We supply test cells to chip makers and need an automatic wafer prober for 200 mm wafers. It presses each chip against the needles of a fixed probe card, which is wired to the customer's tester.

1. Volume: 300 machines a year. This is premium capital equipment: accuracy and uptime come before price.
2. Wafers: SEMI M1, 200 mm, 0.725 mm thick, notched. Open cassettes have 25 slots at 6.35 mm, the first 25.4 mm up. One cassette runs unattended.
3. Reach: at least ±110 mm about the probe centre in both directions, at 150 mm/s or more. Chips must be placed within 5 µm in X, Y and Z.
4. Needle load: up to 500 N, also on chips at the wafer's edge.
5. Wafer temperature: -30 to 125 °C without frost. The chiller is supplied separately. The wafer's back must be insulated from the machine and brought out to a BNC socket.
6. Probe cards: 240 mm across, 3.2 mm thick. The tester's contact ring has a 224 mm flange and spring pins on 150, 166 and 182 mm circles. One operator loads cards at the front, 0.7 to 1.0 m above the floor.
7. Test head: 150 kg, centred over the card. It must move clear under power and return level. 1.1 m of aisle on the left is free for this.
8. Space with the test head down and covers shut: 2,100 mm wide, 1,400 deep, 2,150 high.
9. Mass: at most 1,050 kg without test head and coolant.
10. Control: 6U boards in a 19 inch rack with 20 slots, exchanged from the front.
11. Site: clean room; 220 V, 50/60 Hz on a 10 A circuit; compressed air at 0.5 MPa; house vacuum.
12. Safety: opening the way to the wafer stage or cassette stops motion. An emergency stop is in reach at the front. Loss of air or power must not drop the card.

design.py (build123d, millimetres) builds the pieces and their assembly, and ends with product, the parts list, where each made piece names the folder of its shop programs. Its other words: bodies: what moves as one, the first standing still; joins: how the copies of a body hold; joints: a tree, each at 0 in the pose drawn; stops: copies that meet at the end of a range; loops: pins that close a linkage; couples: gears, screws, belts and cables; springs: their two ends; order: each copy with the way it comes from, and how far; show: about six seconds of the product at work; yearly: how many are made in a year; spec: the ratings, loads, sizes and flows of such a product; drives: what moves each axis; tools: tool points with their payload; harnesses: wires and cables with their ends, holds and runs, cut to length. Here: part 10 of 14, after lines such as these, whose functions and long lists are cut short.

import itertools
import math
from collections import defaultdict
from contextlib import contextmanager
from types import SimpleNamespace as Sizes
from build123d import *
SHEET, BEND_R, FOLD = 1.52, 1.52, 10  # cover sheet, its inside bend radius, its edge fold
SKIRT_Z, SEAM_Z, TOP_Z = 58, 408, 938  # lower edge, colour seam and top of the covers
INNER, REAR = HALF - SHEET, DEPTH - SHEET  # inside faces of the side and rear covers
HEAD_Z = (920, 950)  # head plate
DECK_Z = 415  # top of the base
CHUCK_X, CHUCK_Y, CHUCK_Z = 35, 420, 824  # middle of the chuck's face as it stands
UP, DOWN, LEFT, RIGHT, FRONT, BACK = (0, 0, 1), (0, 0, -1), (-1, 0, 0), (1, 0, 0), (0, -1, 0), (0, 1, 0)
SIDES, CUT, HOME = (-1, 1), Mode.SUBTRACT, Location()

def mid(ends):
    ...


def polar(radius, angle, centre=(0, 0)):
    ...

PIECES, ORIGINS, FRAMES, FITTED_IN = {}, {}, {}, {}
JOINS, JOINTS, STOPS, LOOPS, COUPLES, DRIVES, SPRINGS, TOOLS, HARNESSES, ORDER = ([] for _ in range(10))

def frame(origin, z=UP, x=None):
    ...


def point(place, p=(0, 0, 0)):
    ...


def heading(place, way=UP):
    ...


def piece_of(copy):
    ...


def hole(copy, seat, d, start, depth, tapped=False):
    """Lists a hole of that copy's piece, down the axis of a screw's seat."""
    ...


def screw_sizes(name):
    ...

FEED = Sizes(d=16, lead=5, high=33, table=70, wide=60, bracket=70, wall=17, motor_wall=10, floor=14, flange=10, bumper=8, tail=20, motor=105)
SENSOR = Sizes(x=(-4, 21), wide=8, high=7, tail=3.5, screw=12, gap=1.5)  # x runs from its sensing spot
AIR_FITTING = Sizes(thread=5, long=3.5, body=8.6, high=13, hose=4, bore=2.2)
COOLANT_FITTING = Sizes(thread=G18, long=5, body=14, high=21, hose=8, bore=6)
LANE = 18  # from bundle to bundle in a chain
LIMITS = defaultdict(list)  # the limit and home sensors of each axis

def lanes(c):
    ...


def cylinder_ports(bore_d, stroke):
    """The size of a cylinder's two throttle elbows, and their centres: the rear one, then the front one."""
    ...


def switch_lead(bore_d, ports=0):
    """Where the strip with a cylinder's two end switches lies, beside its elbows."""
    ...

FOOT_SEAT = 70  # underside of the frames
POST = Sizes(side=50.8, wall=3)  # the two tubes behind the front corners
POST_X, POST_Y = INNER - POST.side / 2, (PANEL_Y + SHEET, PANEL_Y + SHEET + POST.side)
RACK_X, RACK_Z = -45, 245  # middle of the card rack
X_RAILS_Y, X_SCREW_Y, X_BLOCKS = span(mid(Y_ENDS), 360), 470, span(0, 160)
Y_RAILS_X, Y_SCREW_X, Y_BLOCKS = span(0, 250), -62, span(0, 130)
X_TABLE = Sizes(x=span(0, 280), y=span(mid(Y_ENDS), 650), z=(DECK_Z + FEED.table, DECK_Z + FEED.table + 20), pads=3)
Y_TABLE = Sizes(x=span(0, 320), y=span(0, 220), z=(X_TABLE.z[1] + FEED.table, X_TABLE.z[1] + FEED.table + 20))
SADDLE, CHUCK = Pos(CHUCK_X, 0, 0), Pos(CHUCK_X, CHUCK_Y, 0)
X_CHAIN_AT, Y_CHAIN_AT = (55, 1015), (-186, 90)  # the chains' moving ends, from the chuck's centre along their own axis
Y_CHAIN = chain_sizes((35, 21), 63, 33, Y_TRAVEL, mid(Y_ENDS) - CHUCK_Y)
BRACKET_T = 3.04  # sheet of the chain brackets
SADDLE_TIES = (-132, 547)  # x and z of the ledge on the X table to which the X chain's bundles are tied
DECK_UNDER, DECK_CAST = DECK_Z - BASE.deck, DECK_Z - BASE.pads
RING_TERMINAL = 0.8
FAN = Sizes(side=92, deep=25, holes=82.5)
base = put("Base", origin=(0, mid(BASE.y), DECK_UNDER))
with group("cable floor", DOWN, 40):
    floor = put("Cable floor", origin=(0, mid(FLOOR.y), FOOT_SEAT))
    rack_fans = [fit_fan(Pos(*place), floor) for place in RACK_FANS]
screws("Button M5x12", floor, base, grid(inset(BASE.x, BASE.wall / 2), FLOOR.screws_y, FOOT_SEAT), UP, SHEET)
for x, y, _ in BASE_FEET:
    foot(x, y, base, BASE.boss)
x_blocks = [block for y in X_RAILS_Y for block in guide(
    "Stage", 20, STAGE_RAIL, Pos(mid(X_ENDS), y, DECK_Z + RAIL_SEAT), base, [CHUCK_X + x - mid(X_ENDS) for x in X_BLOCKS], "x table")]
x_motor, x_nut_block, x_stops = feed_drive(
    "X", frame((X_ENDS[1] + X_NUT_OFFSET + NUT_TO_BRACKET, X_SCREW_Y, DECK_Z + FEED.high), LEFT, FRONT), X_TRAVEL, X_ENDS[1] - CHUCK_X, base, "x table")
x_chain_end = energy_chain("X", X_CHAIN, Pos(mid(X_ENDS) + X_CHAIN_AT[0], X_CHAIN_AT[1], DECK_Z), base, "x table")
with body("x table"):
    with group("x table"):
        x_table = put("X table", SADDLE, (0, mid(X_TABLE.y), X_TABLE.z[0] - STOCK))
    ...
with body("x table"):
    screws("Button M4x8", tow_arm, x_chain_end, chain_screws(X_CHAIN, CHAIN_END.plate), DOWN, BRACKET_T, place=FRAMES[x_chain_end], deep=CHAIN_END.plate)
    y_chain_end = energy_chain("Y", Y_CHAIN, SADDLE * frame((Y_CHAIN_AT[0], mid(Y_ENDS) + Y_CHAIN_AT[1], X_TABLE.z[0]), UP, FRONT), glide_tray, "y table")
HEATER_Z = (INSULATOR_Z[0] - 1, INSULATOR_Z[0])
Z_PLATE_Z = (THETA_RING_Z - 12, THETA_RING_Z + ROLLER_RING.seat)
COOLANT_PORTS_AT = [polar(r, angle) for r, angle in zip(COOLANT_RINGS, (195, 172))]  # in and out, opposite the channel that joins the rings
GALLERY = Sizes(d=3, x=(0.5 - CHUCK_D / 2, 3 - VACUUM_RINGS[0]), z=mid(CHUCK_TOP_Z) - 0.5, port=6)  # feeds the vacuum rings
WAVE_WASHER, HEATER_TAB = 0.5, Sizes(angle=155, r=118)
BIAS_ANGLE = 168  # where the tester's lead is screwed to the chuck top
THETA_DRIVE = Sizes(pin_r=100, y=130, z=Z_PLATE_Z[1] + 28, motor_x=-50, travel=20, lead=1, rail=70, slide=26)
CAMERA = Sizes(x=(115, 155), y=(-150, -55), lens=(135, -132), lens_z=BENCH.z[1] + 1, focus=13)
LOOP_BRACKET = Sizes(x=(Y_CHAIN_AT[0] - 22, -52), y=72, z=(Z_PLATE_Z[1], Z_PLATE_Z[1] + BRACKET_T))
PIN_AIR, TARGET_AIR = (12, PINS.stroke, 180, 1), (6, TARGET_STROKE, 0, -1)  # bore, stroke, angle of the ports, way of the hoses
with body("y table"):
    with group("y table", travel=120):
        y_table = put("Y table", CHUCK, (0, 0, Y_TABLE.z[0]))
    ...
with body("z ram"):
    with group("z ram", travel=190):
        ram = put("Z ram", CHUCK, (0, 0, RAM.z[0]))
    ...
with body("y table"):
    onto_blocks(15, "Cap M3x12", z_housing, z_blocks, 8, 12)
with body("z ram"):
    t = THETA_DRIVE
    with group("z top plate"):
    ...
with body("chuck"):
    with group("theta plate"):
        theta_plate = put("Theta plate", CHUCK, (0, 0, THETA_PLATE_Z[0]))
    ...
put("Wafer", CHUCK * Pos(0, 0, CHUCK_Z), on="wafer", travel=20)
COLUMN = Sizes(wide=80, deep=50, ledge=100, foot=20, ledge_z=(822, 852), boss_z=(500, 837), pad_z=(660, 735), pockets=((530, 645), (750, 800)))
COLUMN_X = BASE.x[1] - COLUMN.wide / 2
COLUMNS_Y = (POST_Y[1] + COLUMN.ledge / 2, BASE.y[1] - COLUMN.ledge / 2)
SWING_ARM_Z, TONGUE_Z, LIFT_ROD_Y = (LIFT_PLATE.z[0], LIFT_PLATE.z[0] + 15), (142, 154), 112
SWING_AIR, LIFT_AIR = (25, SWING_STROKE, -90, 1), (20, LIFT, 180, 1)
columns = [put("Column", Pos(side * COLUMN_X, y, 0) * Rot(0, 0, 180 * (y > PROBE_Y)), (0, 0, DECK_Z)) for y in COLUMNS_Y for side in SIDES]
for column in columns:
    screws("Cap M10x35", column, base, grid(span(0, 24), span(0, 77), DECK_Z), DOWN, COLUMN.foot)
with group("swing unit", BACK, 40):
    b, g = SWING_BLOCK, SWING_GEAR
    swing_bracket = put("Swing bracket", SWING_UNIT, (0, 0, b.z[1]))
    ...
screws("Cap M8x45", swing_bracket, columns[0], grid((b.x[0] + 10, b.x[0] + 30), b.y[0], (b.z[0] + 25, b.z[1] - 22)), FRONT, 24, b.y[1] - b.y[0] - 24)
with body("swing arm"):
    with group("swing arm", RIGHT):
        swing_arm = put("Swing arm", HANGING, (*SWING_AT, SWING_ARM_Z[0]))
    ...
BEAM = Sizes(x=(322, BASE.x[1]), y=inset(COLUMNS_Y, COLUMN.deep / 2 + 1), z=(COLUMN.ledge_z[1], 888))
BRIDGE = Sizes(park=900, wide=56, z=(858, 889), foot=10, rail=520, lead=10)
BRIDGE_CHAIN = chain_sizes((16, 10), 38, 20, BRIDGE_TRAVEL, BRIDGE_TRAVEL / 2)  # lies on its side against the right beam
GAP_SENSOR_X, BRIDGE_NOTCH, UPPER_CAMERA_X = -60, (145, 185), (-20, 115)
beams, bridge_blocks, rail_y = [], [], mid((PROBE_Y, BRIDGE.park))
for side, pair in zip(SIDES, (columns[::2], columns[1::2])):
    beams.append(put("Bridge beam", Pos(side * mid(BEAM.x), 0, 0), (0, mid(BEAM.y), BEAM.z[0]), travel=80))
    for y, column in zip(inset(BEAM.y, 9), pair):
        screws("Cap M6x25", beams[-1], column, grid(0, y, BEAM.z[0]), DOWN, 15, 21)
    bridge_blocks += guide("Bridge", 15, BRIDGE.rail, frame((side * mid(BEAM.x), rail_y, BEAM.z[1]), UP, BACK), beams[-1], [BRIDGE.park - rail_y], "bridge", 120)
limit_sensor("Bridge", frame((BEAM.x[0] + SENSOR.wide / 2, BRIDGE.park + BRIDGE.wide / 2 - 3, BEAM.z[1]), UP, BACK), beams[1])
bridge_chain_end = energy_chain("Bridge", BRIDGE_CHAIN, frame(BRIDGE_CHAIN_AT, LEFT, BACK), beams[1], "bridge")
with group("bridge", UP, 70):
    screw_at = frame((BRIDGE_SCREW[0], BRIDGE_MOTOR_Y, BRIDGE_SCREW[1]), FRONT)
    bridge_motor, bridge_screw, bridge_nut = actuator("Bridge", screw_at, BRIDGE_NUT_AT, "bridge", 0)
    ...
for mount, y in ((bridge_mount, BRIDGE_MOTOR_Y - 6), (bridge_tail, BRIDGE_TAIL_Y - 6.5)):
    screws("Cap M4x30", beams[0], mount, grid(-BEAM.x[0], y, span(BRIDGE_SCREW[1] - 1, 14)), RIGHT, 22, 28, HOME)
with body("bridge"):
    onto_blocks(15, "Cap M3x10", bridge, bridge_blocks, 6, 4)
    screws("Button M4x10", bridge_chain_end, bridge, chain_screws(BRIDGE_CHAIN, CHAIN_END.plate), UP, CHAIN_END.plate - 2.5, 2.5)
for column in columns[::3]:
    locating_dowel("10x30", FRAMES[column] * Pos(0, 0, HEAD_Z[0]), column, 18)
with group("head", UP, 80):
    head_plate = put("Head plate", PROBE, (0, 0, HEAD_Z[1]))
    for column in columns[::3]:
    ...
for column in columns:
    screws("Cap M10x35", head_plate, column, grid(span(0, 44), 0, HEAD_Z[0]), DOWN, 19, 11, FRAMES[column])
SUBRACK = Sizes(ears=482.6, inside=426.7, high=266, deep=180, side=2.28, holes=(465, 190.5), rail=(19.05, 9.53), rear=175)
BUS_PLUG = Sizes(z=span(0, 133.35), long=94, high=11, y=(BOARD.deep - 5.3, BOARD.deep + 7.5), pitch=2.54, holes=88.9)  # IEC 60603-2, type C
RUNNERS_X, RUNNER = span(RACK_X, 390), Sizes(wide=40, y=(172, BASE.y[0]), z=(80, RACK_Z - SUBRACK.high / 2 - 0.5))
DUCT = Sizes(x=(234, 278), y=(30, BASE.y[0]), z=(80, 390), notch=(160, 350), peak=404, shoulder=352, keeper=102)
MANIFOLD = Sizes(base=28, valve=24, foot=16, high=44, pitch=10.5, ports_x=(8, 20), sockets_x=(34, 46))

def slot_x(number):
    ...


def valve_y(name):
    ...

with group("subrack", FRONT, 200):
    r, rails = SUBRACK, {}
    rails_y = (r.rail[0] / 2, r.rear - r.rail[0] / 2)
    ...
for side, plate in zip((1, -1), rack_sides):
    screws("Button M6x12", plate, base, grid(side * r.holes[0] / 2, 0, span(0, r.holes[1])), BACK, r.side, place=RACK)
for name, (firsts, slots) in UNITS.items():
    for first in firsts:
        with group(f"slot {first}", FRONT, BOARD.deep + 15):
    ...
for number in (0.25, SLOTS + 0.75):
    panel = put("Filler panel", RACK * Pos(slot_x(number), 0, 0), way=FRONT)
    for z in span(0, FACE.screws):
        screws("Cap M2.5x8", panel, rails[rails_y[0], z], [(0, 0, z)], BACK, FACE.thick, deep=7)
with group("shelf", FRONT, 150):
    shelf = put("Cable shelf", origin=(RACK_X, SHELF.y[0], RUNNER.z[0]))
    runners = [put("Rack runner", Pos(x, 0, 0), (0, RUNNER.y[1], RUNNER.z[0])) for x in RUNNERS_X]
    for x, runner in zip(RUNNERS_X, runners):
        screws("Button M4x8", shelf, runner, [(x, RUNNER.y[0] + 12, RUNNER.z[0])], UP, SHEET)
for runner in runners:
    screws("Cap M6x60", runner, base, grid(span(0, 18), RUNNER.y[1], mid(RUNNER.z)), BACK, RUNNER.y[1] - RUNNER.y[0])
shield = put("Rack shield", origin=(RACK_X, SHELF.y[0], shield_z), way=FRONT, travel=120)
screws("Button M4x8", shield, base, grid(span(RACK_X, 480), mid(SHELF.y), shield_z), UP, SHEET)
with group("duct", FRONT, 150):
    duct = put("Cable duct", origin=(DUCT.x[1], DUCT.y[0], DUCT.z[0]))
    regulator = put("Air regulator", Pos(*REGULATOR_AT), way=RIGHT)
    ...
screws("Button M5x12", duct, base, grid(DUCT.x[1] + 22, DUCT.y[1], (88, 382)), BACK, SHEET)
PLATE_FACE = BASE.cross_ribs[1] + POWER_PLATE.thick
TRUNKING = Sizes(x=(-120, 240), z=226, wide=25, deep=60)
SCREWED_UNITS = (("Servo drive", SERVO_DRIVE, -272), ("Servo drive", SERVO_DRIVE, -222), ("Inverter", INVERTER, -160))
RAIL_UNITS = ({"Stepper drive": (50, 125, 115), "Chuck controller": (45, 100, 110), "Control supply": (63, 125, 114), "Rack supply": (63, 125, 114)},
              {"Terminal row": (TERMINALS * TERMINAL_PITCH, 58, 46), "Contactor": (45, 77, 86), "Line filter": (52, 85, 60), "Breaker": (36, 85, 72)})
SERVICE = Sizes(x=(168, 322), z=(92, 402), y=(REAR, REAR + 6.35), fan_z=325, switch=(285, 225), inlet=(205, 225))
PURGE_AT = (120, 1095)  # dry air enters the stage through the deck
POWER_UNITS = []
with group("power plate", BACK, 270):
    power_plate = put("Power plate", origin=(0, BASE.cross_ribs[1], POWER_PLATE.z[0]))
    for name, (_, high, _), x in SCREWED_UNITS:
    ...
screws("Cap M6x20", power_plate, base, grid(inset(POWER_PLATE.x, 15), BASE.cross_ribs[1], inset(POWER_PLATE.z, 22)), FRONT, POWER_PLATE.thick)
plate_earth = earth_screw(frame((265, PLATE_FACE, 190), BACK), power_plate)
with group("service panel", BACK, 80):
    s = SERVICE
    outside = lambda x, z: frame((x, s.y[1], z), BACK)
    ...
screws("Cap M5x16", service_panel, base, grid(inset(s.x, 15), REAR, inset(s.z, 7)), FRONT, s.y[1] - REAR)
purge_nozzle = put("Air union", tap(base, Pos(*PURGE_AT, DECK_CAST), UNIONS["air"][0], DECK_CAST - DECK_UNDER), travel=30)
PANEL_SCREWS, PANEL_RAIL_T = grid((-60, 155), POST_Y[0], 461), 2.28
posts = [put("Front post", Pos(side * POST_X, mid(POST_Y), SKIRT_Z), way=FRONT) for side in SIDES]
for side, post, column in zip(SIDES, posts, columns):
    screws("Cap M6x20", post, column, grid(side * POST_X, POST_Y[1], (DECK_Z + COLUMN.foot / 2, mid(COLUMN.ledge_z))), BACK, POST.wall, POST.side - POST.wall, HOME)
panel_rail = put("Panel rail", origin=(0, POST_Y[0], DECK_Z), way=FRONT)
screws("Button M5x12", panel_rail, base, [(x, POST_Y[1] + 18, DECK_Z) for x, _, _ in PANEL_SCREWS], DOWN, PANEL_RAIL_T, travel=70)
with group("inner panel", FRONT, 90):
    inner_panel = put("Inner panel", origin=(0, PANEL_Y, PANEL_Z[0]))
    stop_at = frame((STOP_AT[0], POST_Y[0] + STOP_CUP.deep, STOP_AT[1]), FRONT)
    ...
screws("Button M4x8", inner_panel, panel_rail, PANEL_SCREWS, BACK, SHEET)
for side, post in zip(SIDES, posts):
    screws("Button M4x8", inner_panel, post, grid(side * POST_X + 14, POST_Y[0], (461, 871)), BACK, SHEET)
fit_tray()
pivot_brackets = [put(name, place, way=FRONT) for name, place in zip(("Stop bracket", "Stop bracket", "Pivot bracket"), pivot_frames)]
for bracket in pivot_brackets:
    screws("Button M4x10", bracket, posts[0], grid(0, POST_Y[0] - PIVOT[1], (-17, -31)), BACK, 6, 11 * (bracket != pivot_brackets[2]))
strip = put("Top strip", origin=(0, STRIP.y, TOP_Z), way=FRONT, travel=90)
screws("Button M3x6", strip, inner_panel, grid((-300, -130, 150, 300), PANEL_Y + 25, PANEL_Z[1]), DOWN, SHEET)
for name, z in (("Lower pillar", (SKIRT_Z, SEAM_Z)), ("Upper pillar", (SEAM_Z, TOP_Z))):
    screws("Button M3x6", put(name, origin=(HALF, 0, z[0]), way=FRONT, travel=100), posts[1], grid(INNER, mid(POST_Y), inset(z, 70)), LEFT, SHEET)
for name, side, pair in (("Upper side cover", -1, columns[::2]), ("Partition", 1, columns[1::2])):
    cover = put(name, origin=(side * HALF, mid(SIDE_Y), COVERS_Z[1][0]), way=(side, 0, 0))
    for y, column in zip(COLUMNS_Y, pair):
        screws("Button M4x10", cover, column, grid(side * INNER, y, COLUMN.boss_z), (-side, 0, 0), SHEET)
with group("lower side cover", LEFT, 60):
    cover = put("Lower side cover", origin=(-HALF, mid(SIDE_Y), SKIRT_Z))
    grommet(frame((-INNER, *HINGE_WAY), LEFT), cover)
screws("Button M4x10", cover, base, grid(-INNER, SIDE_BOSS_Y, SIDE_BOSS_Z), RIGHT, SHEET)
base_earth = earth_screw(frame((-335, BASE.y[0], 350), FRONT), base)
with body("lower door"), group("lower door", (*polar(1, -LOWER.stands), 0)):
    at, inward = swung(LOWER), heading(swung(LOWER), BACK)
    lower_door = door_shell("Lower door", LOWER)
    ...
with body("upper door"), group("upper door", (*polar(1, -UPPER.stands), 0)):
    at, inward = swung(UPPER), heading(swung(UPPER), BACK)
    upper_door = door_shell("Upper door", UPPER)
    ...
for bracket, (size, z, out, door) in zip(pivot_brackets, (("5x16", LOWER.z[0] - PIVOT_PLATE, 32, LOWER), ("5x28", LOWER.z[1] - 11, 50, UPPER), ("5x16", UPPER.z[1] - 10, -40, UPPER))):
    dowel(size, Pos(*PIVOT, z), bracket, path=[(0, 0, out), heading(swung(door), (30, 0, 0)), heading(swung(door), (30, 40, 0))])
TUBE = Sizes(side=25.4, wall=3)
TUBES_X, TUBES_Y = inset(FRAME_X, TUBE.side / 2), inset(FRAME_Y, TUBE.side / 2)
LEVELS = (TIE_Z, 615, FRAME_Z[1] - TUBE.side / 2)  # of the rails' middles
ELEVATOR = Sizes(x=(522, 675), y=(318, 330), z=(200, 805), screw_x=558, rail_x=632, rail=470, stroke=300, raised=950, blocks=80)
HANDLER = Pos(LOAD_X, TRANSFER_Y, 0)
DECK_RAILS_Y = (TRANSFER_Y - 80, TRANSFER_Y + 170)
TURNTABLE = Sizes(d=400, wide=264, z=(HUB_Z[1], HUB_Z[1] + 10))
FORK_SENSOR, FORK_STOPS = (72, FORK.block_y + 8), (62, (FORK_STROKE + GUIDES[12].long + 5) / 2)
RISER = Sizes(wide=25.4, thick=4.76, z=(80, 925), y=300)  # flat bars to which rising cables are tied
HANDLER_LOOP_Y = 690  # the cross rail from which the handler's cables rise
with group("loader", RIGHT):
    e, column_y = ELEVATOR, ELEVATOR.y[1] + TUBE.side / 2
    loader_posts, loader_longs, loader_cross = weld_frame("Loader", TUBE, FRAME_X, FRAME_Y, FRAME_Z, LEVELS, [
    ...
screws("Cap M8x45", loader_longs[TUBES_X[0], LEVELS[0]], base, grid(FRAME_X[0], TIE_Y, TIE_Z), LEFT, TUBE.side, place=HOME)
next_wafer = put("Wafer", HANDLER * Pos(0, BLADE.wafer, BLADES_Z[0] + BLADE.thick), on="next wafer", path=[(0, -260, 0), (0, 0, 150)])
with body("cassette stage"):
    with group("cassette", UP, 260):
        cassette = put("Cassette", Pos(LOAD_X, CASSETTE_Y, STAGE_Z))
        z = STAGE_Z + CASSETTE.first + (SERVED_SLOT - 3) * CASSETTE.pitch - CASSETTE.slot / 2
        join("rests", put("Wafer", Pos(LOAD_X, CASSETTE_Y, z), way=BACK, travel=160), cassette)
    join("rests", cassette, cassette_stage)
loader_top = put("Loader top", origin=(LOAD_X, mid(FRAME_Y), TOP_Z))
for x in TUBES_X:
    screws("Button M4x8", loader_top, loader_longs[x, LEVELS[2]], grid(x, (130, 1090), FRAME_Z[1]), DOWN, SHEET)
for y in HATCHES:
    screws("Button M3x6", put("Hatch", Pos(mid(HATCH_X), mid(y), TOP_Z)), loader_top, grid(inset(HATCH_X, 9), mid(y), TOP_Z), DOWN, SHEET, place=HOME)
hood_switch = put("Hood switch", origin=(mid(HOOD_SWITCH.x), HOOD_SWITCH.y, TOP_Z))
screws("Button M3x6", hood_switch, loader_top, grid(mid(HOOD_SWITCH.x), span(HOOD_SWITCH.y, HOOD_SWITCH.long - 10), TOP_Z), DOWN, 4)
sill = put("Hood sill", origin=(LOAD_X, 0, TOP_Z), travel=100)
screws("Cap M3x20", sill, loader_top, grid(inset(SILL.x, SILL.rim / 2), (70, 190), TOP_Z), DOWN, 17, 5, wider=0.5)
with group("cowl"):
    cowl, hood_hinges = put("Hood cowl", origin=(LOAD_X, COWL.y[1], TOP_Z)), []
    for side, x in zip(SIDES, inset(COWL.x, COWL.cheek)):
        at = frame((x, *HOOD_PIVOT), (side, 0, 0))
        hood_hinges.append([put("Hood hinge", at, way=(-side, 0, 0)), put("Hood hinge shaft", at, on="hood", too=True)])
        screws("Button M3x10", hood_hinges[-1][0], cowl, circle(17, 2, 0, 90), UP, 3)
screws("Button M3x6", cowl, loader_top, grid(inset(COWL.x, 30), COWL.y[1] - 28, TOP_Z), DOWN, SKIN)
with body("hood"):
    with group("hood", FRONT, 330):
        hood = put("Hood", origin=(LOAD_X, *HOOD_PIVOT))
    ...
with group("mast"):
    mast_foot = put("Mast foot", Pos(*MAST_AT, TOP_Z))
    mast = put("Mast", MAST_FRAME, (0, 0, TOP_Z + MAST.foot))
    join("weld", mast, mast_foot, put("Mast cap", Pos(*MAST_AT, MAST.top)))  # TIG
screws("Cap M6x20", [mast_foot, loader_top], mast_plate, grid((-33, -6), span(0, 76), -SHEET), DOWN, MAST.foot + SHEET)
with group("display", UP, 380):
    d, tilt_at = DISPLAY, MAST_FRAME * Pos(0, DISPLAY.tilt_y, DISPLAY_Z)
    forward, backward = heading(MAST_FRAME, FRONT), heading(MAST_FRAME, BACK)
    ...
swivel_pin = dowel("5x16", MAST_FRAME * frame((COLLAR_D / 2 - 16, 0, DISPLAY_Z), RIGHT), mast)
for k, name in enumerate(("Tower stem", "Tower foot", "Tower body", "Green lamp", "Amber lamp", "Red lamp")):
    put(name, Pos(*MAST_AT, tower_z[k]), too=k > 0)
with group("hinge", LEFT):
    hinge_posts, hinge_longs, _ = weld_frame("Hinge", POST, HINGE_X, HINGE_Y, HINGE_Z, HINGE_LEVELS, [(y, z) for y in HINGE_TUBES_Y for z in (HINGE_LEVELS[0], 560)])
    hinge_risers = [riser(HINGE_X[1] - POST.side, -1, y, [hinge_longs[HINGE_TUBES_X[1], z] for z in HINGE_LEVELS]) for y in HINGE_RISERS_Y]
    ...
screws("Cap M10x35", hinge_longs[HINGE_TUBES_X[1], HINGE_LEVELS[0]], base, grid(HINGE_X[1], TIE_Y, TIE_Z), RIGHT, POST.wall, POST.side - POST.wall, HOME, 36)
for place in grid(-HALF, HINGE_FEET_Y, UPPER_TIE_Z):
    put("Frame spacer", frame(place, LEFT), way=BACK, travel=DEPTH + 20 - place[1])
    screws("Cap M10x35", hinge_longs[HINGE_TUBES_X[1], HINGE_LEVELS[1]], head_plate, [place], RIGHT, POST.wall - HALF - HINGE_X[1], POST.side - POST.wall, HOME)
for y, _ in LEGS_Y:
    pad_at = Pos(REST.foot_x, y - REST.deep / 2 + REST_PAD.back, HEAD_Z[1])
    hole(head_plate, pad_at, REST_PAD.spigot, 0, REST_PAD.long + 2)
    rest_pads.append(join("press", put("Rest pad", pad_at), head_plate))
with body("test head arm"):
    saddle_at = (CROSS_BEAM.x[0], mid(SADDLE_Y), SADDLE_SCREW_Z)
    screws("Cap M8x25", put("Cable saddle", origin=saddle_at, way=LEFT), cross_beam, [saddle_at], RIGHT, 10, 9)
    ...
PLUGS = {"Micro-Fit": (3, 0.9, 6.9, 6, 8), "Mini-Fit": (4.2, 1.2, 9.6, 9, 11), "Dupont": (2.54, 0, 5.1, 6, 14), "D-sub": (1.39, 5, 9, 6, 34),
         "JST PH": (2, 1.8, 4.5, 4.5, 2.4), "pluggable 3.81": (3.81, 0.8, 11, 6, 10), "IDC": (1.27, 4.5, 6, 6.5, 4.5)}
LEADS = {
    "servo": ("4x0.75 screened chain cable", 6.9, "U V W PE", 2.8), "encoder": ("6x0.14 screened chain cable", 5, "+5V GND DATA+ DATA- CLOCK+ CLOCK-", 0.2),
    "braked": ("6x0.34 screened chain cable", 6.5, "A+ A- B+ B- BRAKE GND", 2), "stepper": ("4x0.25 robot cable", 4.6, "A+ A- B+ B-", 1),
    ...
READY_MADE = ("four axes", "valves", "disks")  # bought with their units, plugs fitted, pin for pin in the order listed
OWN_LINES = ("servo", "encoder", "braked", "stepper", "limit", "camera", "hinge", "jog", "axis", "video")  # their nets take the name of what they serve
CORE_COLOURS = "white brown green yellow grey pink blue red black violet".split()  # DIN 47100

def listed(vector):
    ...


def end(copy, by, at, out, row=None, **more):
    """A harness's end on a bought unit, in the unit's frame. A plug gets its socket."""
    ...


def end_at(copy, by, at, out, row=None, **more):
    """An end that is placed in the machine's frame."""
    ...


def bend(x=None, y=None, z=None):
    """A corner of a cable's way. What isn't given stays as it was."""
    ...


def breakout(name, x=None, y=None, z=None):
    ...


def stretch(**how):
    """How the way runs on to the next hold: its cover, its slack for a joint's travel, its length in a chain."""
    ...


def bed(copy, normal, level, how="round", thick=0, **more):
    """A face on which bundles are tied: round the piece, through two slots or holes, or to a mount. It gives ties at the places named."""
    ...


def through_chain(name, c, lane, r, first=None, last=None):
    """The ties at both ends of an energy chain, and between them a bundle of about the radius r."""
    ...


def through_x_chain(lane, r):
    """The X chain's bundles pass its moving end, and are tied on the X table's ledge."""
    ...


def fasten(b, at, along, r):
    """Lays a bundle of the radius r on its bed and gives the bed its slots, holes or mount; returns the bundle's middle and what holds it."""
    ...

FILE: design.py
def rounded_way(corners, radius):
    """The length of a way whose corners are rounded as far as its legs allow, and points along it."""
    corners = corners[:1] + [b for a, b in zip(corners, corners[1:]) if (b - a).length > 0.5]
    legs = [b - a for a, b in zip(corners, corners[1:])]
    turns = [0] + [math.radians(a.get_angle(b)) for a, b in zip(legs, legs[1:])] + [0]
    reach = [math.tan(turn / 2) for turn in turns]
    length, points = sum(leg.length for leg in legs), corners[:1]
    for k in (k for k in range(1, len(legs)) if turns[k] > 0.02):
        r = min(radius, *(legs[n].length / (reach[n] + reach[n + 1]) for n in (k - 1, k)))
        before, after = legs[k - 1].normalized(), legs[k].normalized()
        length -= r * (2 * reach[k] - turns[k])
        for p in (corners[k] - before * r * reach[k], corners[k] + (after - before).normalized() * r * (1 / math.cos(turns[k] / 2) - 1), corners[k] + after * r * reach[k]):
            if min((p - points[-1]).length, (p - corners[-1]).length) > 6:
                points.append(p)
    return length, points[1:]


def core_colour(line, k, single):
    if line == "PE" or line[0] in "LN" and line[1:2] in "_012":
        return {"P": "green-yellow", "L": "brown", "N": "blue"}[line[0]]
    return ("red" if line[0] == "+" else "black" if line == "GND" else CORE_COLOURS[k]) if single else CORE_COLOURS[k % len(CORE_COLOURS)]


def fitted_with(steps):
    """Each copy, and the number of the step that brings it."""
    when = {}
    for k, step in enumerate(steps):
        when |= dict.fromkeys(fitted_with(step["steps"]), k + 1) if "group" in step else dict.fromkeys(step["put"], k)
    return when


def harness(name, ends, leads, *ways, after=None):
    """leads: (kind, from, to), and the pins at from unless they are the next free ones.
    A way starts at an end or a named hold, lists bends and ties, and stops at an end or a named hold; a dict in it gives its cover."""
    nodes, runs, joined = {label: Sizes(kind="end", name=label, at=Vector(point(e.place, (0, 0, e.stands))), ds=[]) for label, e in ends.items()}, [], defaultdict(list)
    for way in ways:
        cover = next((step for step in way if isinstance(step, dict)), {})
        start, *steps = [step for part in way if part is not cover for step in ([nodes[part]] if isinstance(part, str) else part)]
        run = Sizes(start=start, bends=[], how=dict(cover), ds=[])
        for step in steps:
            if step.kind == "bend":
                run.bends.append(step.to)
            elif step.kind == "stretch":
                run.how |= step.how
            else:
                step.name, step.ds, run.stop = step.name or f"tie {len(nodes) - len(ends) + 1}", [], step
                nodes[step.name] = step
                joined[run.start.name].append((run, step))
                joined[step.name].append((run, run.start))
                runs.append(run)
                run = Sizes(start=step, bends=[], how=dict(cover), ds=[])

    def passed(here, there, came=None):
        return [] if here == there else next(([run, node] + rest for run, node in joined[here] if run is not came and (rest := passed(node.name, there, run)) is not None), None)

    entry, pins = {"name": name, "ends": {label: e.entry for label, e in ends.items()}, "holds": {}, "runs": [], "wires": [], "cables": []}, defaultdict(lambda: itertools.count(1))
    for lead, a, b, *first_pins in leads:
        kind, d, lines, amps = LEADS[lead]
        single = "cable" not in kind and "hose" not in kind
        cores = [[f"{b} {line}" if lead in OWN_LINES and line[0] != "+" and line not in ("GND", "PE") else line, str(pin), str(next(pins[b])), core_colour(line, k, single), amps * (line != "PE")]
                 for (k, line), pin in zip(enumerate(lines.split()), first_pins or pins[a])]
        if single:
            entry["wires"] += [[net, f"{a}.{p}", f"{b}.{q}", f"{kind} {colour}", current] for net, p, q, colour, current in cores]
        else:
            inside = {"amps": amps} if lead in READY_MADE else {"cores": cores} if cores else {}
            entry["cables"].append({"kind": kind, "d": round(d, 1), "from": a, "to": b, **inside})
        for item in passed(a, b):
            item.ds += [d] * (len(cores) if single else 1)
    for run in runs:
        corners, stop = [run.start.at], run.stop
        for to in run.bends if hasattr(stop, "at") else run.bends + [stop.to]:
            corners.append(Vector([old if new is None else new for old, new in zip(corners[-1], to)]))
        if stop.kind == "end":  # the way turns into the end's axis
            out = Vector(heading(ends[stop.name].place))
            turn = stop.at + out * (corners[-1] - stop.at).dot(out)
            corners = corners[:-1 if run.bends and (turn - corners[-1]).length < 15 else None] + [turn] * bool(run.bends) + [stop.at]
        elif hasattr(stop, "at"):
            corners.append(stop.at)
        else:
            along, holder = corners[-1] - corners[-2], {}
            if stop.bed:
                along = getattr(stop, "along", None) or max((Vector(w) for w in (LEFT, RIGHT, FRONT, BACK, DOWN, UP) if not stop.bed.normal.dot(Vector(w))), key=along.dot)
                across = stop.ds[0] if len(stop.ds) == 1 else max(1.2 * math.hypot(*stop.ds), sum(sorted(stop.ds)[-2:]))
                corners[-1], holder = fasten(stop.bed, corners[-1], along, across / 2 + 0.2)
            stop.at = corners[-1]
            entry["holds"][stop.name] = {**holder, "at": listed(stop.at), "along": listed(along.normalized())}
        length, points = rounded_way(corners, (3 if run.how.get("dressed") else 9) * max(run.ds))
        flexes = "chain" in run.how or run.how.get("slack", 0) > 0
        if len(run.ds) > 1 and run.start.kind == stop.kind == "hold" and not flexes:  # trunks that lie still are sleeved against chafing
            run.how.setdefault("cover", "braid")
        length = math.ceil(run.how.pop("length", length) + run.how.pop("slack", 0) + 0.2)
        entry["runs"].append({"via": [run.start.name, length, *map(listed, corners[1:-1] if run.how.get("dressed") else points), stop.name], **run.how})
    when = fitted_with(ORDER)
    last = max(when[copy] for item in (*entry["ends"].values(), *entry["holds"].values()) for copy in item.values() if isinstance(copy, str) and copy in when)
    HARNESSES.append({**entry, "after": after or ORDER[last]["put"][0]})


# ------------------------------------------------------------------------ ends and beds
UNIT_SIZES = RAIL_UNITS[0] | RAIL_UNITS[1] | {name: sizes for name, sizes, _ in SCREWED_UNITS}
x_drive, y_drive, inverter, stage_steppers, handler_steppers, controller, control_supply, rack_supply, terminal_row, contactor, line_filter, breaker = POWER_UNITS
LOW, ON_SHELF, OVER_SILL = FOOT_SEAT + 6, RUNNER.z[0] + 6, 165  # heights of bundles: on the cable floor, on the shelf, in the base's windows
RISER_TIES, RAIL_TIES, DRESSED = tuple(range(235, 900, 145)), (550, 690), {"dressed": True}


def terminals(unit, way, x, y, by="ferrule"):
    """On top of a power unit or under it, at the machine's x and y."""
    at = (x - point(FRAMES[unit])[0], y - PLATE_FACE, way[2] * UNIT_SIZES[piece_of(unit)][1] / 2)
    return end(unit, by, at, way, BACK, **{"pitch": 4.5} if by == "ferrule" else {"keyed": "by its axis label"})


def unit_face(unit, z, by="ferrule", x=0, **more):
    """On a power unit's face or on one of its ledges, from its middle."""
    _, high, deep = UNIT_SIZES[piece_of(unit)]
    return end(unit, by, (x, deep if abs(z) < high / 2 - 18 else 0.7 * deep, z), BACK, RIGHT, **{"pitch": 5} if by == "ferrule" else more)


def row(way, group):
    """One of the terminal row's nine groups, each under a slot of the trunking."""
    return terminals(terminal_row, way, TRUNKING.x[0] + 20 * (group + 1), PLATE_FACE + 21)


def stepper_plug(unit, axis):
    return unit_face(unit, 30 - 20 * axis, "Micro-Fit 2x6", (-10, 10)[axis % 2], keyed="by its axis label", fitted_in_place=unit == handler_steppers)


def rear_end(slot, by, z=0):
    """On the backplane's header behind a slot's J2."""
    return end(backplane, by, (slot_x(slot), SUBRACK.rear + 12, BUS_PLUG.z[0] + z), BACK, DOWN, keyed="by a blanked pin")


def lead(copy, at, out):
    """Where a unit's own cable leaves it."""
    return end_at(copy, "lead", at, out)


def inline_end(at, out, mate):
    """One half of a six-way plug pair that hangs between two harnesses."""
    return Sizes(place=frame(at, out, UP), stands=PLUGS["Micro-Fit"][-1], entry={"by": "Micro-Fit 2x3", "at": at, "out": out, "row": UP, "mates": mate})


def sensor_end(axis, k=0):
    return end(LIMITS[axis][k], "lead", (SENSOR.x[1], 0, SENSOR.high / 2), RIGHT)


def valve_end(name, ports=2):
    """One port of a valve, or both. The supply's two take 6 mm hose."""
    xs, y = MANIFOLD.ports_x[:ports] if ports > 0 else MANIFOLD.ports_x[ports:], valve_y(name)
    for x in xs:
        hole(manifold, FRAMES[manifold] * Pos(x, y, MANIFOLD.high / 2), 6 if name == "supply" else AIR_FITTING.hose, 0, 12)
    return end(manifold, "fitting", (sum(xs) / len(xs), y, MANIFOLD.high / 2), UP, RIGHT, pitch=MANIFOLD.ports_x[1] - MANIFOLD.ports_x[0])


def cylinder_ends(name, case, bore_d, stroke, ports, hoses, **more):
    elbow, centres = cylinder_ports(bore_d, stroke)
    return {f"{name} {way}": end(case[0], "fitting", point(Rot(0, 0, ports), (x, y, z + hoses * 0.7 * elbow)), (0, 0, hoses), **more) for way, (x, y, z) in zip(("out", "in"), centres)}


def switch_ends(name, valve, case, bore_d, stroke, ports, hoses, aside=False, **more):
    """The lead of a cylinder's end switches, which leaves it aside or as its hoses do, and its plug over the cylinder's valve."""
    at, z = switch_lead(bore_d, ports), cylinder_ports(bore_d, stroke)[1][1][2]
    at, out = ((*polar(2, ports, at), z - 6), (*polar(1, ports), 0)) if aside else ((*at, z), (0, 0, hoses))
    return {f"{name} switches": end(case[0], "lead", at, out, **more),
            f"{name} input": end(manifold, "JST PH 3", (MANIFOLD.sockets_x[1], valve_y(valve), MANIFOLD.high / 2), UP, RIGHT, keyed="by its valve's label", fitted_in_place=True)}


def switch_cable(name, valve):
    return f"{valve} ends", f"{name} input", f"{name} switches"


def elbow_end(copy, f=AIR_FITTING):
    return end(copy, "fitting", (1.8 * f.body, 0, f.high - f.body / 2 - 0.2), RIGHT)


def union_end(copy):
    return end(copy, "fitting", (0, 0, -16), DOWN)


def earth_end(screw, out):
    lug = end(screw, f"ring M{screw_sizes(piece_of(screw))[1]:g}", (0, 0, -RING_TERMINAL), heading(FRAMES[screw].inverse(), out), UP)
    lug.place *= Pos(2.5, 0, 0)  # the middle of its barrel
    return lug


def both_hoses(name, kind="hose"):
    return [(kind, name, f"{name} {way}") for way in ("out", "in")]


on_floor, on_shelf = bed(floor, UP, FOOT_SEAT, "slots", SHEET), bed(shelf, UP, RUNNER.z[0], "slots", SHEET)
on_deck, in_duct = bed(base, UP, DECK_CAST, "holes", DECK_CAST - DECK_UNDER), bed(duct, LEFT, DUCT.x[1] - SHEET, "slots", SHEET)
duct_side = {side: bed(duct, (side, 0, 0), DUCT.x[0] + SHEET * (side > 0), "slots", SHEET) for side in SIDES}
on_panel_rail, under_panel_rail = bed(panel_rail, UP, DECK_Z + PANEL_RAIL_T, "slots", PANEL_RAIL_T), bed(panel_rail, DOWN, DECK_Z, "slots", PANEL_RAIL_T)
on_panel, on_post, under_head = bed(inner_panel, BACK, POST_Y[0], "mount"), bed(posts[0], RIGHT, POST.side - INNER, "mount"), bed(head_plate, DOWN, HEAD_Z[0], "mount")
on_column = [bed(column, (-side, 0, 0), side * (COLUMN_X - COLUMN.wide / 2), "mount") for column, side in zip(columns, SIDES * 2)]
on_beam = bed(beams[1], LEFT, BEAM.x[0], "mount")
on_ledge, on_tray = bed(glide_tray, UP, SADDLE_TIES[1], "slots", BRACKET_T), bed(glide_tray, UP, X_TABLE.z[0], "slots", BRACKET_T)
on_loop_bracket, on_z_plate = bed(loop_bracket, UP, LOOP_BRACKET.z[1], "slots", BRACKET_T), bed(z_plate, UP, Z_PLATE_Z[1], "holes", Z_PLATE_Z[1] - Z_PLATE_Z[0])
RAIL_TOP = LEVELS[0] + TUBE.side / 2
on_long_rail, on_loop_rail = bed(loader_longs[TUBES_X[0], LEVELS[0]], UP, RAIL_TOP), bed(loader_cross[HANDLER_LOOP_Y, LEVELS[0]], UP, RAIL_TOP)
on_front_rail, on_deck_rail = (bed(loader_cross[y, z], BACK, y + TUBE.side / 2, "holes", TUBE.wall) for y, z in ((TUBES_Y[0], SEAM_Z), (DECK_RAILS_Y[0], LEVELS[1])))
on_left_riser, on_right_riser, on_front_riser, on_rear_riser = (bed(copy, (side, 0, 0), point(FRAMES[copy])[0] + side * RISER.thick / 2)
                                                                for copy, side in zip(loader_risers + hinge_risers, (1, -1, -1, -1)))

# ------------------------------------------------------------------------ power bay
harness("Inlet", {"inlet": end(mains_inlet, "spade 6.3", (0, -5, -22), DOWN, RIGHT, pitch=14), "isolator": end(isolator, "ferrule", (0, -5, -55), DOWN, RIGHT, pitch=8)},
        [("inlet", "inlet", "isolator")], ["inlet", DRESSED, bend(y=1070), "isolator"])
harness("Inlet earth", {"inlet": end(mains_inlet, "spade 6.3", (0, 7, -22), DOWN, RIGHT), "stud": earth_end(plate_earth, UP)},
        [("earth", "inlet", "stud")], ["inlet", DRESSED, bend(y=1050), bend(265, 990), "stud"])
harness("Isolator", {"isolator": end(isolator, "ferrule", (0, 5, -55), DOWN, RIGHT, pitch=8), "breaker": unit_face(breaker, -34)},
        [("isolated", "isolator", "breaker")], ["isolator", DRESSED, bend(y=1030), bend(x=214, z=121), "breaker"])
for name, kind, first, second, y, z in (
        ("Breaker", "fused", terminals(breaker, UP, 220, 936), terminals(line_filter, UP, 160, 936), 936, 226),
        ("Switched mains", "switched", row(UP, 1), terminals(contactor, UP, 100, 956), 956, 221),
        ("Motor supply", "motor plus", row(UP, 4), terminals(contactor, UP, 120, 946), 946, 221),
        ("Coil", "coil", row(UP, 6), terminals(contactor, UP, 100, 936), 936, 221),
        ("Rack mains", "mains", row(UP, 0), terminals(rack_supply, DOWN, 160, 956), 956, 231),
        ("Heater mains", "mains", row(UP, 2), terminals(controller, DOWN, 20, 946), 946, 231),
        ("Control voltage", "24 V", row(UP, 3), terminals(control_supply, DOWN, 80, 936), 936, 231),
        ("Control mains", "standing", row(UP, 8), terminals(control_supply, DOWN, 100, 926), 926, 231),
        ("Stepper supply", "motors", row(UP, 5), terminals(handler_steppers, DOWN, -40, 926), 926, 226)):
    turn_x = point(first.place)[0] + 20
    harness(name, {"from": first, "to": second}, [(kind, "from", "to")], ["from", {**DRESSED, "in": "Trunking-1"}, bend(z=z), bend(turn_x, y) * (abs(y - point(first.place)[1]) > 1), "to"])
for name, kind, first, second, turn in (
        ("Filter", "filtered", unit_face(line_filter, -31), unit_face(contactor, -31), bend(y=995)),
        ("Standing mains", "standing", terminals(line_filter, DOWN, 160, 926), row(DOWN, 8), bend(z=90)),
        ("Contactor feed", "plus", unit_face(control_supply, -54, x=17), unit_face(contactor, 30), bend(y=1015)),
        ("Stepper link", "motors", unit_face(handler_steppers, -54), unit_face(stage_steppers, -54), bend(y=1012))):
    harness(name, {"from": first, "to": second}, [(kind, "from", "to")], ["from", DRESSED, turn, "to"])
for k, (name, unit) in enumerate((("Inverter", inverter), ("Y drive", y_drive), ("X drive", x_drive))):
    at = (point(FRAMES[unit])[0] - 12, 940 + 20 * k)
    harness(f"{name} mains", {"row": row(DOWN, k), "drive": terminals(unit, DOWN, *at)}, [("mains", "row", "drive")], ["row", {**DRESSED, "cover": "sleeve"}, bend(z=98), bend(-125, at[1]), "drive"])
harness("Heater release", {"inverter": unit_face(inverter, 55), "controller": unit_face(controller, 41)}, [("release", "inverter", "controller")],
        ["inverter", {**DRESSED, "cover": "sleeve"}, bend(y=1006), bend(z=380), bend(x=26.5), "controller"])
harness("Bay fan", {"row": unit_face(terminal_row, -20), "fan": lead(bay_fan, (mid(SERVICE.x) - FAN.side / 2, REAR - 18, 290), LEFT)}, [("fan", "row", "fan")],
        ["row", bend(y=1000), bend(20, 1066, LOW), on_floor(x=(70, 130)), bend(x=170), bend(170, REAR - 18, 290), "fan"])

# ------------------------------------------------------------------------ from the power bay to the rack
harness("Rack power", {"5 V": unit_face(rack_supply, -54, x=-14), "12 V": unit_face(rack_supply, -54, x=14),
                       "5 V bars": end(backplane, "ferrule", (70, SUBRACK.rear + 3.2, 0), BACK, RIGHT, pitch=10), "12 V bars": end(backplane, "ferrule", (110, SUBRACK.rear + 3.2, 0), BACK, RIGHT, pitch=6)},
        [("5 V", "5 V", "5 V bars"), ("12 V", "12 V", "12 V bars")],
        ["5 V", bend(y=1030), bend(x=125, z=110), bend(y=965, z=88), bend(y=915, z=LOW), on_floor("rear", y=860), on_floor("front", y=(730, 600, 510)), bend(y=460), bend(x=25, z=RACK_Z), "5 V bars"],
        ["12 V", bend(y=1030), bend(x=125, z=110), bend(y=965, z=88), bend(y=915, z=LOW), "rear"], ["front", bend(y=460), bend(x=65, z=RACK_Z), "12 V bars"])
harness("Rack 24 V", {"row": row(DOWN, 3), "rail": rear_end(11, "Micro-Fit 2x1", -35), **{f"fan {k}": end(fan, "lead", (30, FAN.side / 2, 8), BACK) for k, fan in enumerate(rack_fans, 1)}},
        [("rail", "row", "rail"), ("fan", "row", "fan 1"), ("fan", "row", "fan 2")],
        ["row", bend(z=LOW), on_floor("front", y=(860, 730, 600, 510)), bend(y=455), "rail"], ["front", bend(y=395), "fan 1"], ["front", bend(y=395), "fan 2"])

harness("Guard signals", {"row": row(DOWN, 6), "slot 12": rear_end(12, "Dupont 2x2", -2.5)}, [("guards", "row", "slot 12")],
        ["row", bend(z=LOW), bend(40, 895), on_floor(y=(845, 730, 600)), bend(y=470), bend(x=-14.5, z=176), "slot 12"])
harness("Servo commands", {"slot 8": rear_end(8, "Dupont 2x8", 30), "X": terminals(x_drive, DOWN, -262, 950, "Micro-Fit 2x4"), "Y": terminals(y_drive, DOWN, -212, 985, "Micro-Fit 2x4")},
        [("axis", "slot 8", "X"), ("axis", "slot 8", "Y")],
        ["slot 8", bend(y=470), bend(x=-236, z=LOW), on_floor("rear", y=(530, 600, 730, 860)), bend(y=950), bend(x=-262, z=140), "X"], ["rear", bend(y=910), bend(-212, 985), "Y"])
for name, slot, unit, x, lane in (("Stage", 9, stage_steppers, -87, -87), ("Handler", 10, handler_steppers, -29, -60)):
    plug = end(unit, "Dupont 2x16", (0, 74, -UNIT_SIZES["Stepper drive"][1] / 2), DOWN, RIGHT, keyed="by a blanked pin")
    harness(f"{name} commands", {"slot": rear_end(slot, "Dupont 2x16", 20), "drive": plug}, [("four axes", "slot", "drive")],
            ["slot", bend(y=470), bend(lane, 510, LOW), on_floor(y=(600, 730, 860)), bend(y=900), bend(x, PLATE_FACE + 74), "drive"])

# ------------------------------------------------------------------------ stage
SERVO_LEADS = [("servo", "power", "motor"), ("encoder", "feedback", "motor"), ("limit", "feedback", "far limit"), ("limit", "feedback", "near limit")]


def servo_ends(axis, unit, z):
    return {"power": unit_face(unit, z, "Mini-Fit 2x2", -9, keyed="by its axis label"), "feedback": unit_face(unit, z, "Micro-Fit 2x6", 8, keyed="by its axis label"),
            "far limit": sensor_end(axis), "near limit": sensor_end(axis, 1)}


down_to_floor = bend(y=1085) + bend(x=-250, z=LOW) + bend(-160, 1008)
harness("X axis", {**servo_ends("X", x_drive, -20), "motor": lead(x_motor[0], (315, X_SCREW_Y + 30, DECK_Z + FEED.high), BACK)}, SERVO_LEADS,
        ["power", down_to_floor, on_floor("bay", x=-90), on_floor(x=(60, 200)), bend(x=285), on_floor(y=(920, 800, 680)), bend(y=610), bend(x=315, z=200), breakout("deck", z=370), bend(z=448), "motor"],
        ["feedback", down_to_floor, "bay"],
        ["deck", bend(z=425), bend(280, 530, 416), on_deck("right", x=230), on_deck("far", x=160), bend(x=120), "far limit"],
        ["far", on_deck(x=(20, -120)), bend(x=-160), bend(-190, 492, 419), "near limit"])
on_x_table = bed(x_table, UP, X_TABLE.z[1], "holes", X_TABLE.z[1] - X_TABLE.z[0], after="@x table")
up_to_chain = bend(y=1080) + bend(-130, 1080, 335) + bend(-110, X_CHAIN_AT[1] - LANE, 428)
harness("Y axis", {**servo_ends("Y", y_drive, 20), "motor": lead(y_motor[0], (CHUCK_X + Y_SCREW_X - 30, 915, X_TABLE.z[1] + FEED.high), LEFT)}, SERVO_LEADS,
        ["power", up_to_chain, through_x_chain(0, 6), bend(x=-131), bend(y=960), "motor"], ["feedback", up_to_chain, "fixed"],
        ["ledge", bend(x=-119), bend(y=972), bend(-100, 940, 512), bend(-66, 915, 508), bend(y=800), bend(-57, 770), on_x_table("far", y=700), on_x_table(y=(560, 420)), bend(y=400), bend(-49, 375), "near limit"],
        ["far", bend(y=670), bend(x=-40), bend(y=720), bend(-49, 745), "far limit"])


def to_chuck(lane):
    """Through the X chain, over the X table's ledge, and through the Y chain."""
    x = CHUCK_X + Y_CHAIN_AT[0] + lanes(Y_CHAIN)[2 - lane]
    return through_x_chain(lane, 8) + stretch(slack=-3, cover="ties") + bend(x=x) + bend(y=950) + bend(y=890, z=494) + on_tray(y=(850, 770)) + through_chain("Y", Y_CHAIN, 2 - lane, 8, last="moving")


z_loop = stretch(slack=25) + bend(y=680) + bend(z=749)
up_to_chain = bend(-60, 1070, 385) + bend(-45, X_CHAIN_AT[1], 429)
for place, into, thick in ((CHUCK * Pos(46, 40, Y_TABLE.z[1]), y_table, Y_TABLE.z[1] - Y_TABLE.z[0]),
                           *((HANDLER * Pos(x, y, TURNTABLE.z[1]), turntable, 10) for x, y in ((-FORK_SENSOR[0], 132), (FORK_SENSOR[0], 132), (-120, -38))),
                           *((frame((ELEVATOR.screw_x + 22, ELEVATOR.y[1], z), BACK), elevator, 12) for z in (468, 722))):
    hole(into, place, 10, 0, thick)  # sensors' leads pass here
harness("Chuck", {"Z plug": stepper_plug(stage_steppers, 0), "theta plug": stepper_plug(stage_steppers, 1), "controller": unit_face(controller, 15, "pluggable 3.81 7"),
                  "slot 5": rear_end(5, "Dupont 2x3", 30), "Z": end(z_motor, "lead", (0, 28, -14), BACK), "Z home": sensor_end("Z"),
                  "theta": lead(theta_motor, (CHUCK_X - 75, CHUCK_Y + THETA_DRIVE.y - 21, THETA_DRIVE.z), FRONT), "theta home": sensor_end("Theta"),
                  "heater": end(chuck_stack[0], "lead", (*polar(HEATER_TAB.r, HEATER_TAB.angle), HEATER_Z[0] - 3), (*polar(1, HEATER_TAB.angle), 0)),
                  "camera": end(camera, "lead", (CAMERA.x[0], -90, Z_PLATE_Z[1] + 8), LEFT)},
        [("braked", "Z plug", "Z"), ("limit", "Z plug", "Z home"), ("stepper", "theta plug", "theta"), ("limit", "theta plug", "theta home"),
         ("heater", "controller", "heater"), ("Pt100", "controller", "heater"), ("camera", "slot 5", "camera")],
        ["Z plug", bend(y=1075), up_to_chain, to_chuck(1), z_loop, on_loop_bracket("loop", y=CHUCK_Y + LOOP_BRACKET.y), bend(y=356), on_z_plate(x=-18),
         bend(x=-2), bend(22, 330), on_z_plate(x=(38, 100)), "camera"],
        ["theta plug", bend(y=1075), up_to_chain, "fixed"], ["controller", bend(y=1085), bend(x=-60), up_to_chain, "fixed"],
        ["slot 5", bend(y=490), bend(-108, 505, LOW), on_floor(y=(580, 710, 840, 970)), bend(y=1085), bend(x=-60, z=300), up_to_chain, "fixed"],
        ["moving", bend(y=640), bend(x=CHUCK_X + 10, z=600), bend(y=580, z=570), bed(y_table, DOWN, Y_TABLE.z[0], "holes", 20)("table", y=CHUCK_Y + 104), "Z"],
        ["table", bend(y=500), bend(CHUCK_X + 46, 485, 560), bend(y=CHUCK_Y + 40), "Z home"],
        ["loop", bend(y=460), bend(x=CHUCK_X - 75, z=THETA_DRIVE.z), "theta"], ["loop", bend(y=462), bend(x=-50), bend(-10, CHUCK_Y + THETA_DRIVE.pin_r, 743), "theta home"],
        ["loop", stretch(slack=6), bend(y=445), bend(-135, 470, 800), "heater"])
up_to_chain = bend(x=-25) + bend(y=1103, z=345) + bend(-38, X_CHAIN_AT[1] + LANE, 429)
into_base = bend(z=190) + bend(310, 205) + bend(255, 290, 170) + bend(250, 370, LOW)
between_elbows = stretch(slack=-3) + bend(y=CHUCK_Y - 1.5, z=780) + bend(x=-35) + bend(-10, CHUCK_Y + 3)
to_target = bend(y=CHUCK_Y - 22) + bend(x=177) + bend(z=817)
harness("Chuck hoses", {"coolant in": union_end(unions[3]), "coolant out": union_end(unions[4]), "vacuum": valve_end("chuck", 1), "pins": valve_end("lift pins"), "target": valve_end("target"),
                        "sink in": elbow_end(coolant_elbows[0], COOLANT_FITTING), "sink out": elbow_end(coolant_elbows[1], COOLANT_FITTING), "chuck": elbow_end(chuck_elbow),
                        **cylinder_ends("pins", pin_cylinder, *PIN_AIR, after=pin_cylinder[0]), **cylinder_ends("target", target_cylinder, *TARGET_AIR),
                        **switch_ends("pins", "lift pins", pin_cylinder, *PIN_AIR, after=pin_cylinder[0]),
                        "bias socket": end(bias_socket, "solder", (0, 0, -12), DOWN), "bias": earth_end(bias_screw, (*polar(1, BIAS_ANGLE - 90), 0))},
        [("coolant", "coolant in", "sink in"), ("coolant", "coolant out", "sink out"), ("hot hose", "vacuum", "chuck"), *both_hoses("pins", "hot hose 3"), *both_hoses("target", "hose 3"),
         switch_cable("pins", "lift pins"), ("bias", "bias socket", "bias")],
        ["vacuum", into_base, on_floor("front", y=440), on_floor(y=(580, 720, 860)), bend(y=930), bend(y=995, z=90), bend(y=1088), bend(x=180, z=LOW), on_floor("bay", x=140), on_floor(x=60),
         up_to_chain, to_chuck(2), z_loop, on_loop_bracket("loop", y=CHUCK_Y + LOOP_BRACKET.y), stretch(slack=6), bend(y=370), bend(x=-76, z=800), "chuck"],
        *([name, into_base, "front"] for name in ("pins", "pins input", "target")), *([name, bend(y=1095), bend(180, 1088, LOW + 4), "bay"] for name in ("coolant in", "coolant out", "bias socket")),
        *(["loop", stretch(slack=6), bend(y=CHUCK_Y + y, z=770), name] for name, (_, y) in zip(("sink in", "sink out"), COOLANT_PORTS_AT)),
        ["loop", between_elbows, "pins out"], ["loop", between_elbows, "pins in"],
        ["loop", stretch(slack=-3), bend(y=CHUCK_Y - 3, z=780), bend(x=-35), bend(-8, CHUCK_Y - 4), "pins switches"],
        ["loop", stretch(slack=6), bend(y=450), bend(z=GALLERY.z), bend(-110, 500), bend(x=-55), "bias"],
        ["loop", bend(y=374), on_z_plate(x=-20), bend(x=-12), bend(20, 345), on_z_plate(x=50), bend(x=135), on_z_plate("bench", y=375), to_target, "target out"], ["bench", to_target, "target in"])
harness("Bridge drive", {"plug": stepper_plug(stage_steppers, 2), "bridge": end(bridge_motor, "lead", (0, 0, -48), DOWN), "park": sensor_end("Bridge")},
        [("stepper", "plug", "bridge"), ("limit", "plug", "park")],
        ["plug", bend(y=COLUMNS_Y[1]), bend(x=-250), bend(z=440), bend(-285, z=600), on_column[2](z=700), bend(z=740), bend(-280, 1060, 840), "bridge"],
        ["plug", bend(y=1120), bend(x=150, z=380), bend(250, COLUMNS_Y[1]), bend(z=440), bend(285, z=600), on_column[3](z=700), bend(z=740), bend(280, 1070, 860), bend(319, 1055, 872), on_beam(y=1028),
         bend(y=1014), bend(317, 990, 892), bend(326, 968), "park"])
harness("Bridge camera", {"slot 6": rear_end(6, "Dupont 2x5", -20), "camera": end(upper_camera, "lead", (UPPER_CAMERA_X[1], BRIDGE.park, 880), RIGHT),
                          "gap sensor": lead("Height sensor-1", (GAP_SENSOR_X + 6, BRIDGE.park, 883), RIGHT)}, [("camera", "slot 6", "camera"), ("gap", "slot 6", "gap sensor")],
        ["slot 6", bend(y=528), bend(x=30, z=135), bend(135, 498, 100), bend(208, 474, LOW), on_floor(y=412), bend(y=372), bend(240, 260, 260), bend(y=150), bend(226, 60, 262), duct_side[-1](z=335), bend(z=450),
         bend(284, COLUMNS_Y[0], 600), on_column[1](z=690), bend(z=745), bend(275, 215, 835), bend(313, 280, 872), on_beam(y=(340, 510)),
         through_chain("Bridge", BRIDGE_CHAIN, 0, 4.4, last="moving"), bend(y=800), bend(x=165, z=880), "camera"],
        ["moving", bend(y=810), bend(x=178, z=873), bend(y=BRIDGE.park - 14), bed(bridge, UP, BRIDGE.z[0] + 6, "holes", 6)(x=148), bend(x=140), bend(122, BRIDGE.park - 19.5), bend(x=60),
         bend(x=0, z=882), bend(x=-25), bend(-42, BRIDGE.park), "gap sensor"])

# ------------------------------------------------------------------------ air and vacuum, card changer and card clamp
regulator_in, regulator_out = (end(regulator, "fitting", (x, 19, 0), BACK) for x in (9, 29))
for port in (regulator_in, regulator_out):
    hole(regulator, port.place, 6, 0, 12)
to_floor = bend(y=1075) + bend(268, 1010, 150) + bend(y=935, z=LOW)
harness("Air and vacuum", {"air": union_end(unions[0]), "vacuum": union_end(unions[2]), "regulator": regulator_in, "manifold": valve_end("supply", 1)},
        [("hose 6", "air", "regulator"), ("hose 6", "vacuum", "manifold")],
        ["air", to_floor, on_floor("rear", y=875), on_floor("front", y=(735, 595, 455)), bend(y=390), bend(287, 270, 315), bend(y=210), bend(y=160, z=330), "regulator"],
        ["vacuum", to_floor, "rear"], ["front", bend(y=390), bend(286, 280, 210), "manifold"])
harness("Regulated air", {"regulator": regulator_out, "manifold": valve_end("supply", -1)}, [("hose 6", "regulator", "manifold")], ["regulator", bend(y=198), bend(z=240), "manifold"])
harness("Dry air", {"union": union_end(unions[1]), "nozzle": union_end(purge_nozzle)}, [("hose 6", "union", "nozzle")], ["union", bend(y=PURGE_AT[1]), bend(x=PURGE_AT[0], z=200), "nozzle"])
harness("Valves", {"slot 12": rear_end(12, "Dupont 2x14", 22.9), "manifold": end(manifold, "Dupont 2x14", (MANIFOLD.sockets_x[0], 10, MANIFOLD.high / 2), UP, BACK, keyed="by a blanked pin")},
        [("valves", "slot 12", "manifold")],
        ["manifold", bend(z=222), bend(300, 240), bend(268, 300, 185), bend(y=365, z=LOW), on_floor(y=405), bend(y=490), on_floor(x=160), bend(x=130), bend(x=60, z=100), bend(x=-14.5, z=201), "slot 12"])
for x, y, _ in cylinder_ports(*LIFT_AIR[:2])[1]:
    hole(swing_arm, FRAMES[lift_cylinder[0]] * Rot(0, 0, LIFT_AIR[2]) * frame((x, y, 0), DOWN), 6, 0, SWING_ARM_Z[1] - SWING_ARM_Z[0])
into_duct = bend(z=200) + bend(265, 100) + bend(271, 56, 250)
to_column = bend(-283, COLUMNS_Y[0] - 25, 560) + bend(y=COLUMNS_Y[0], z=640)
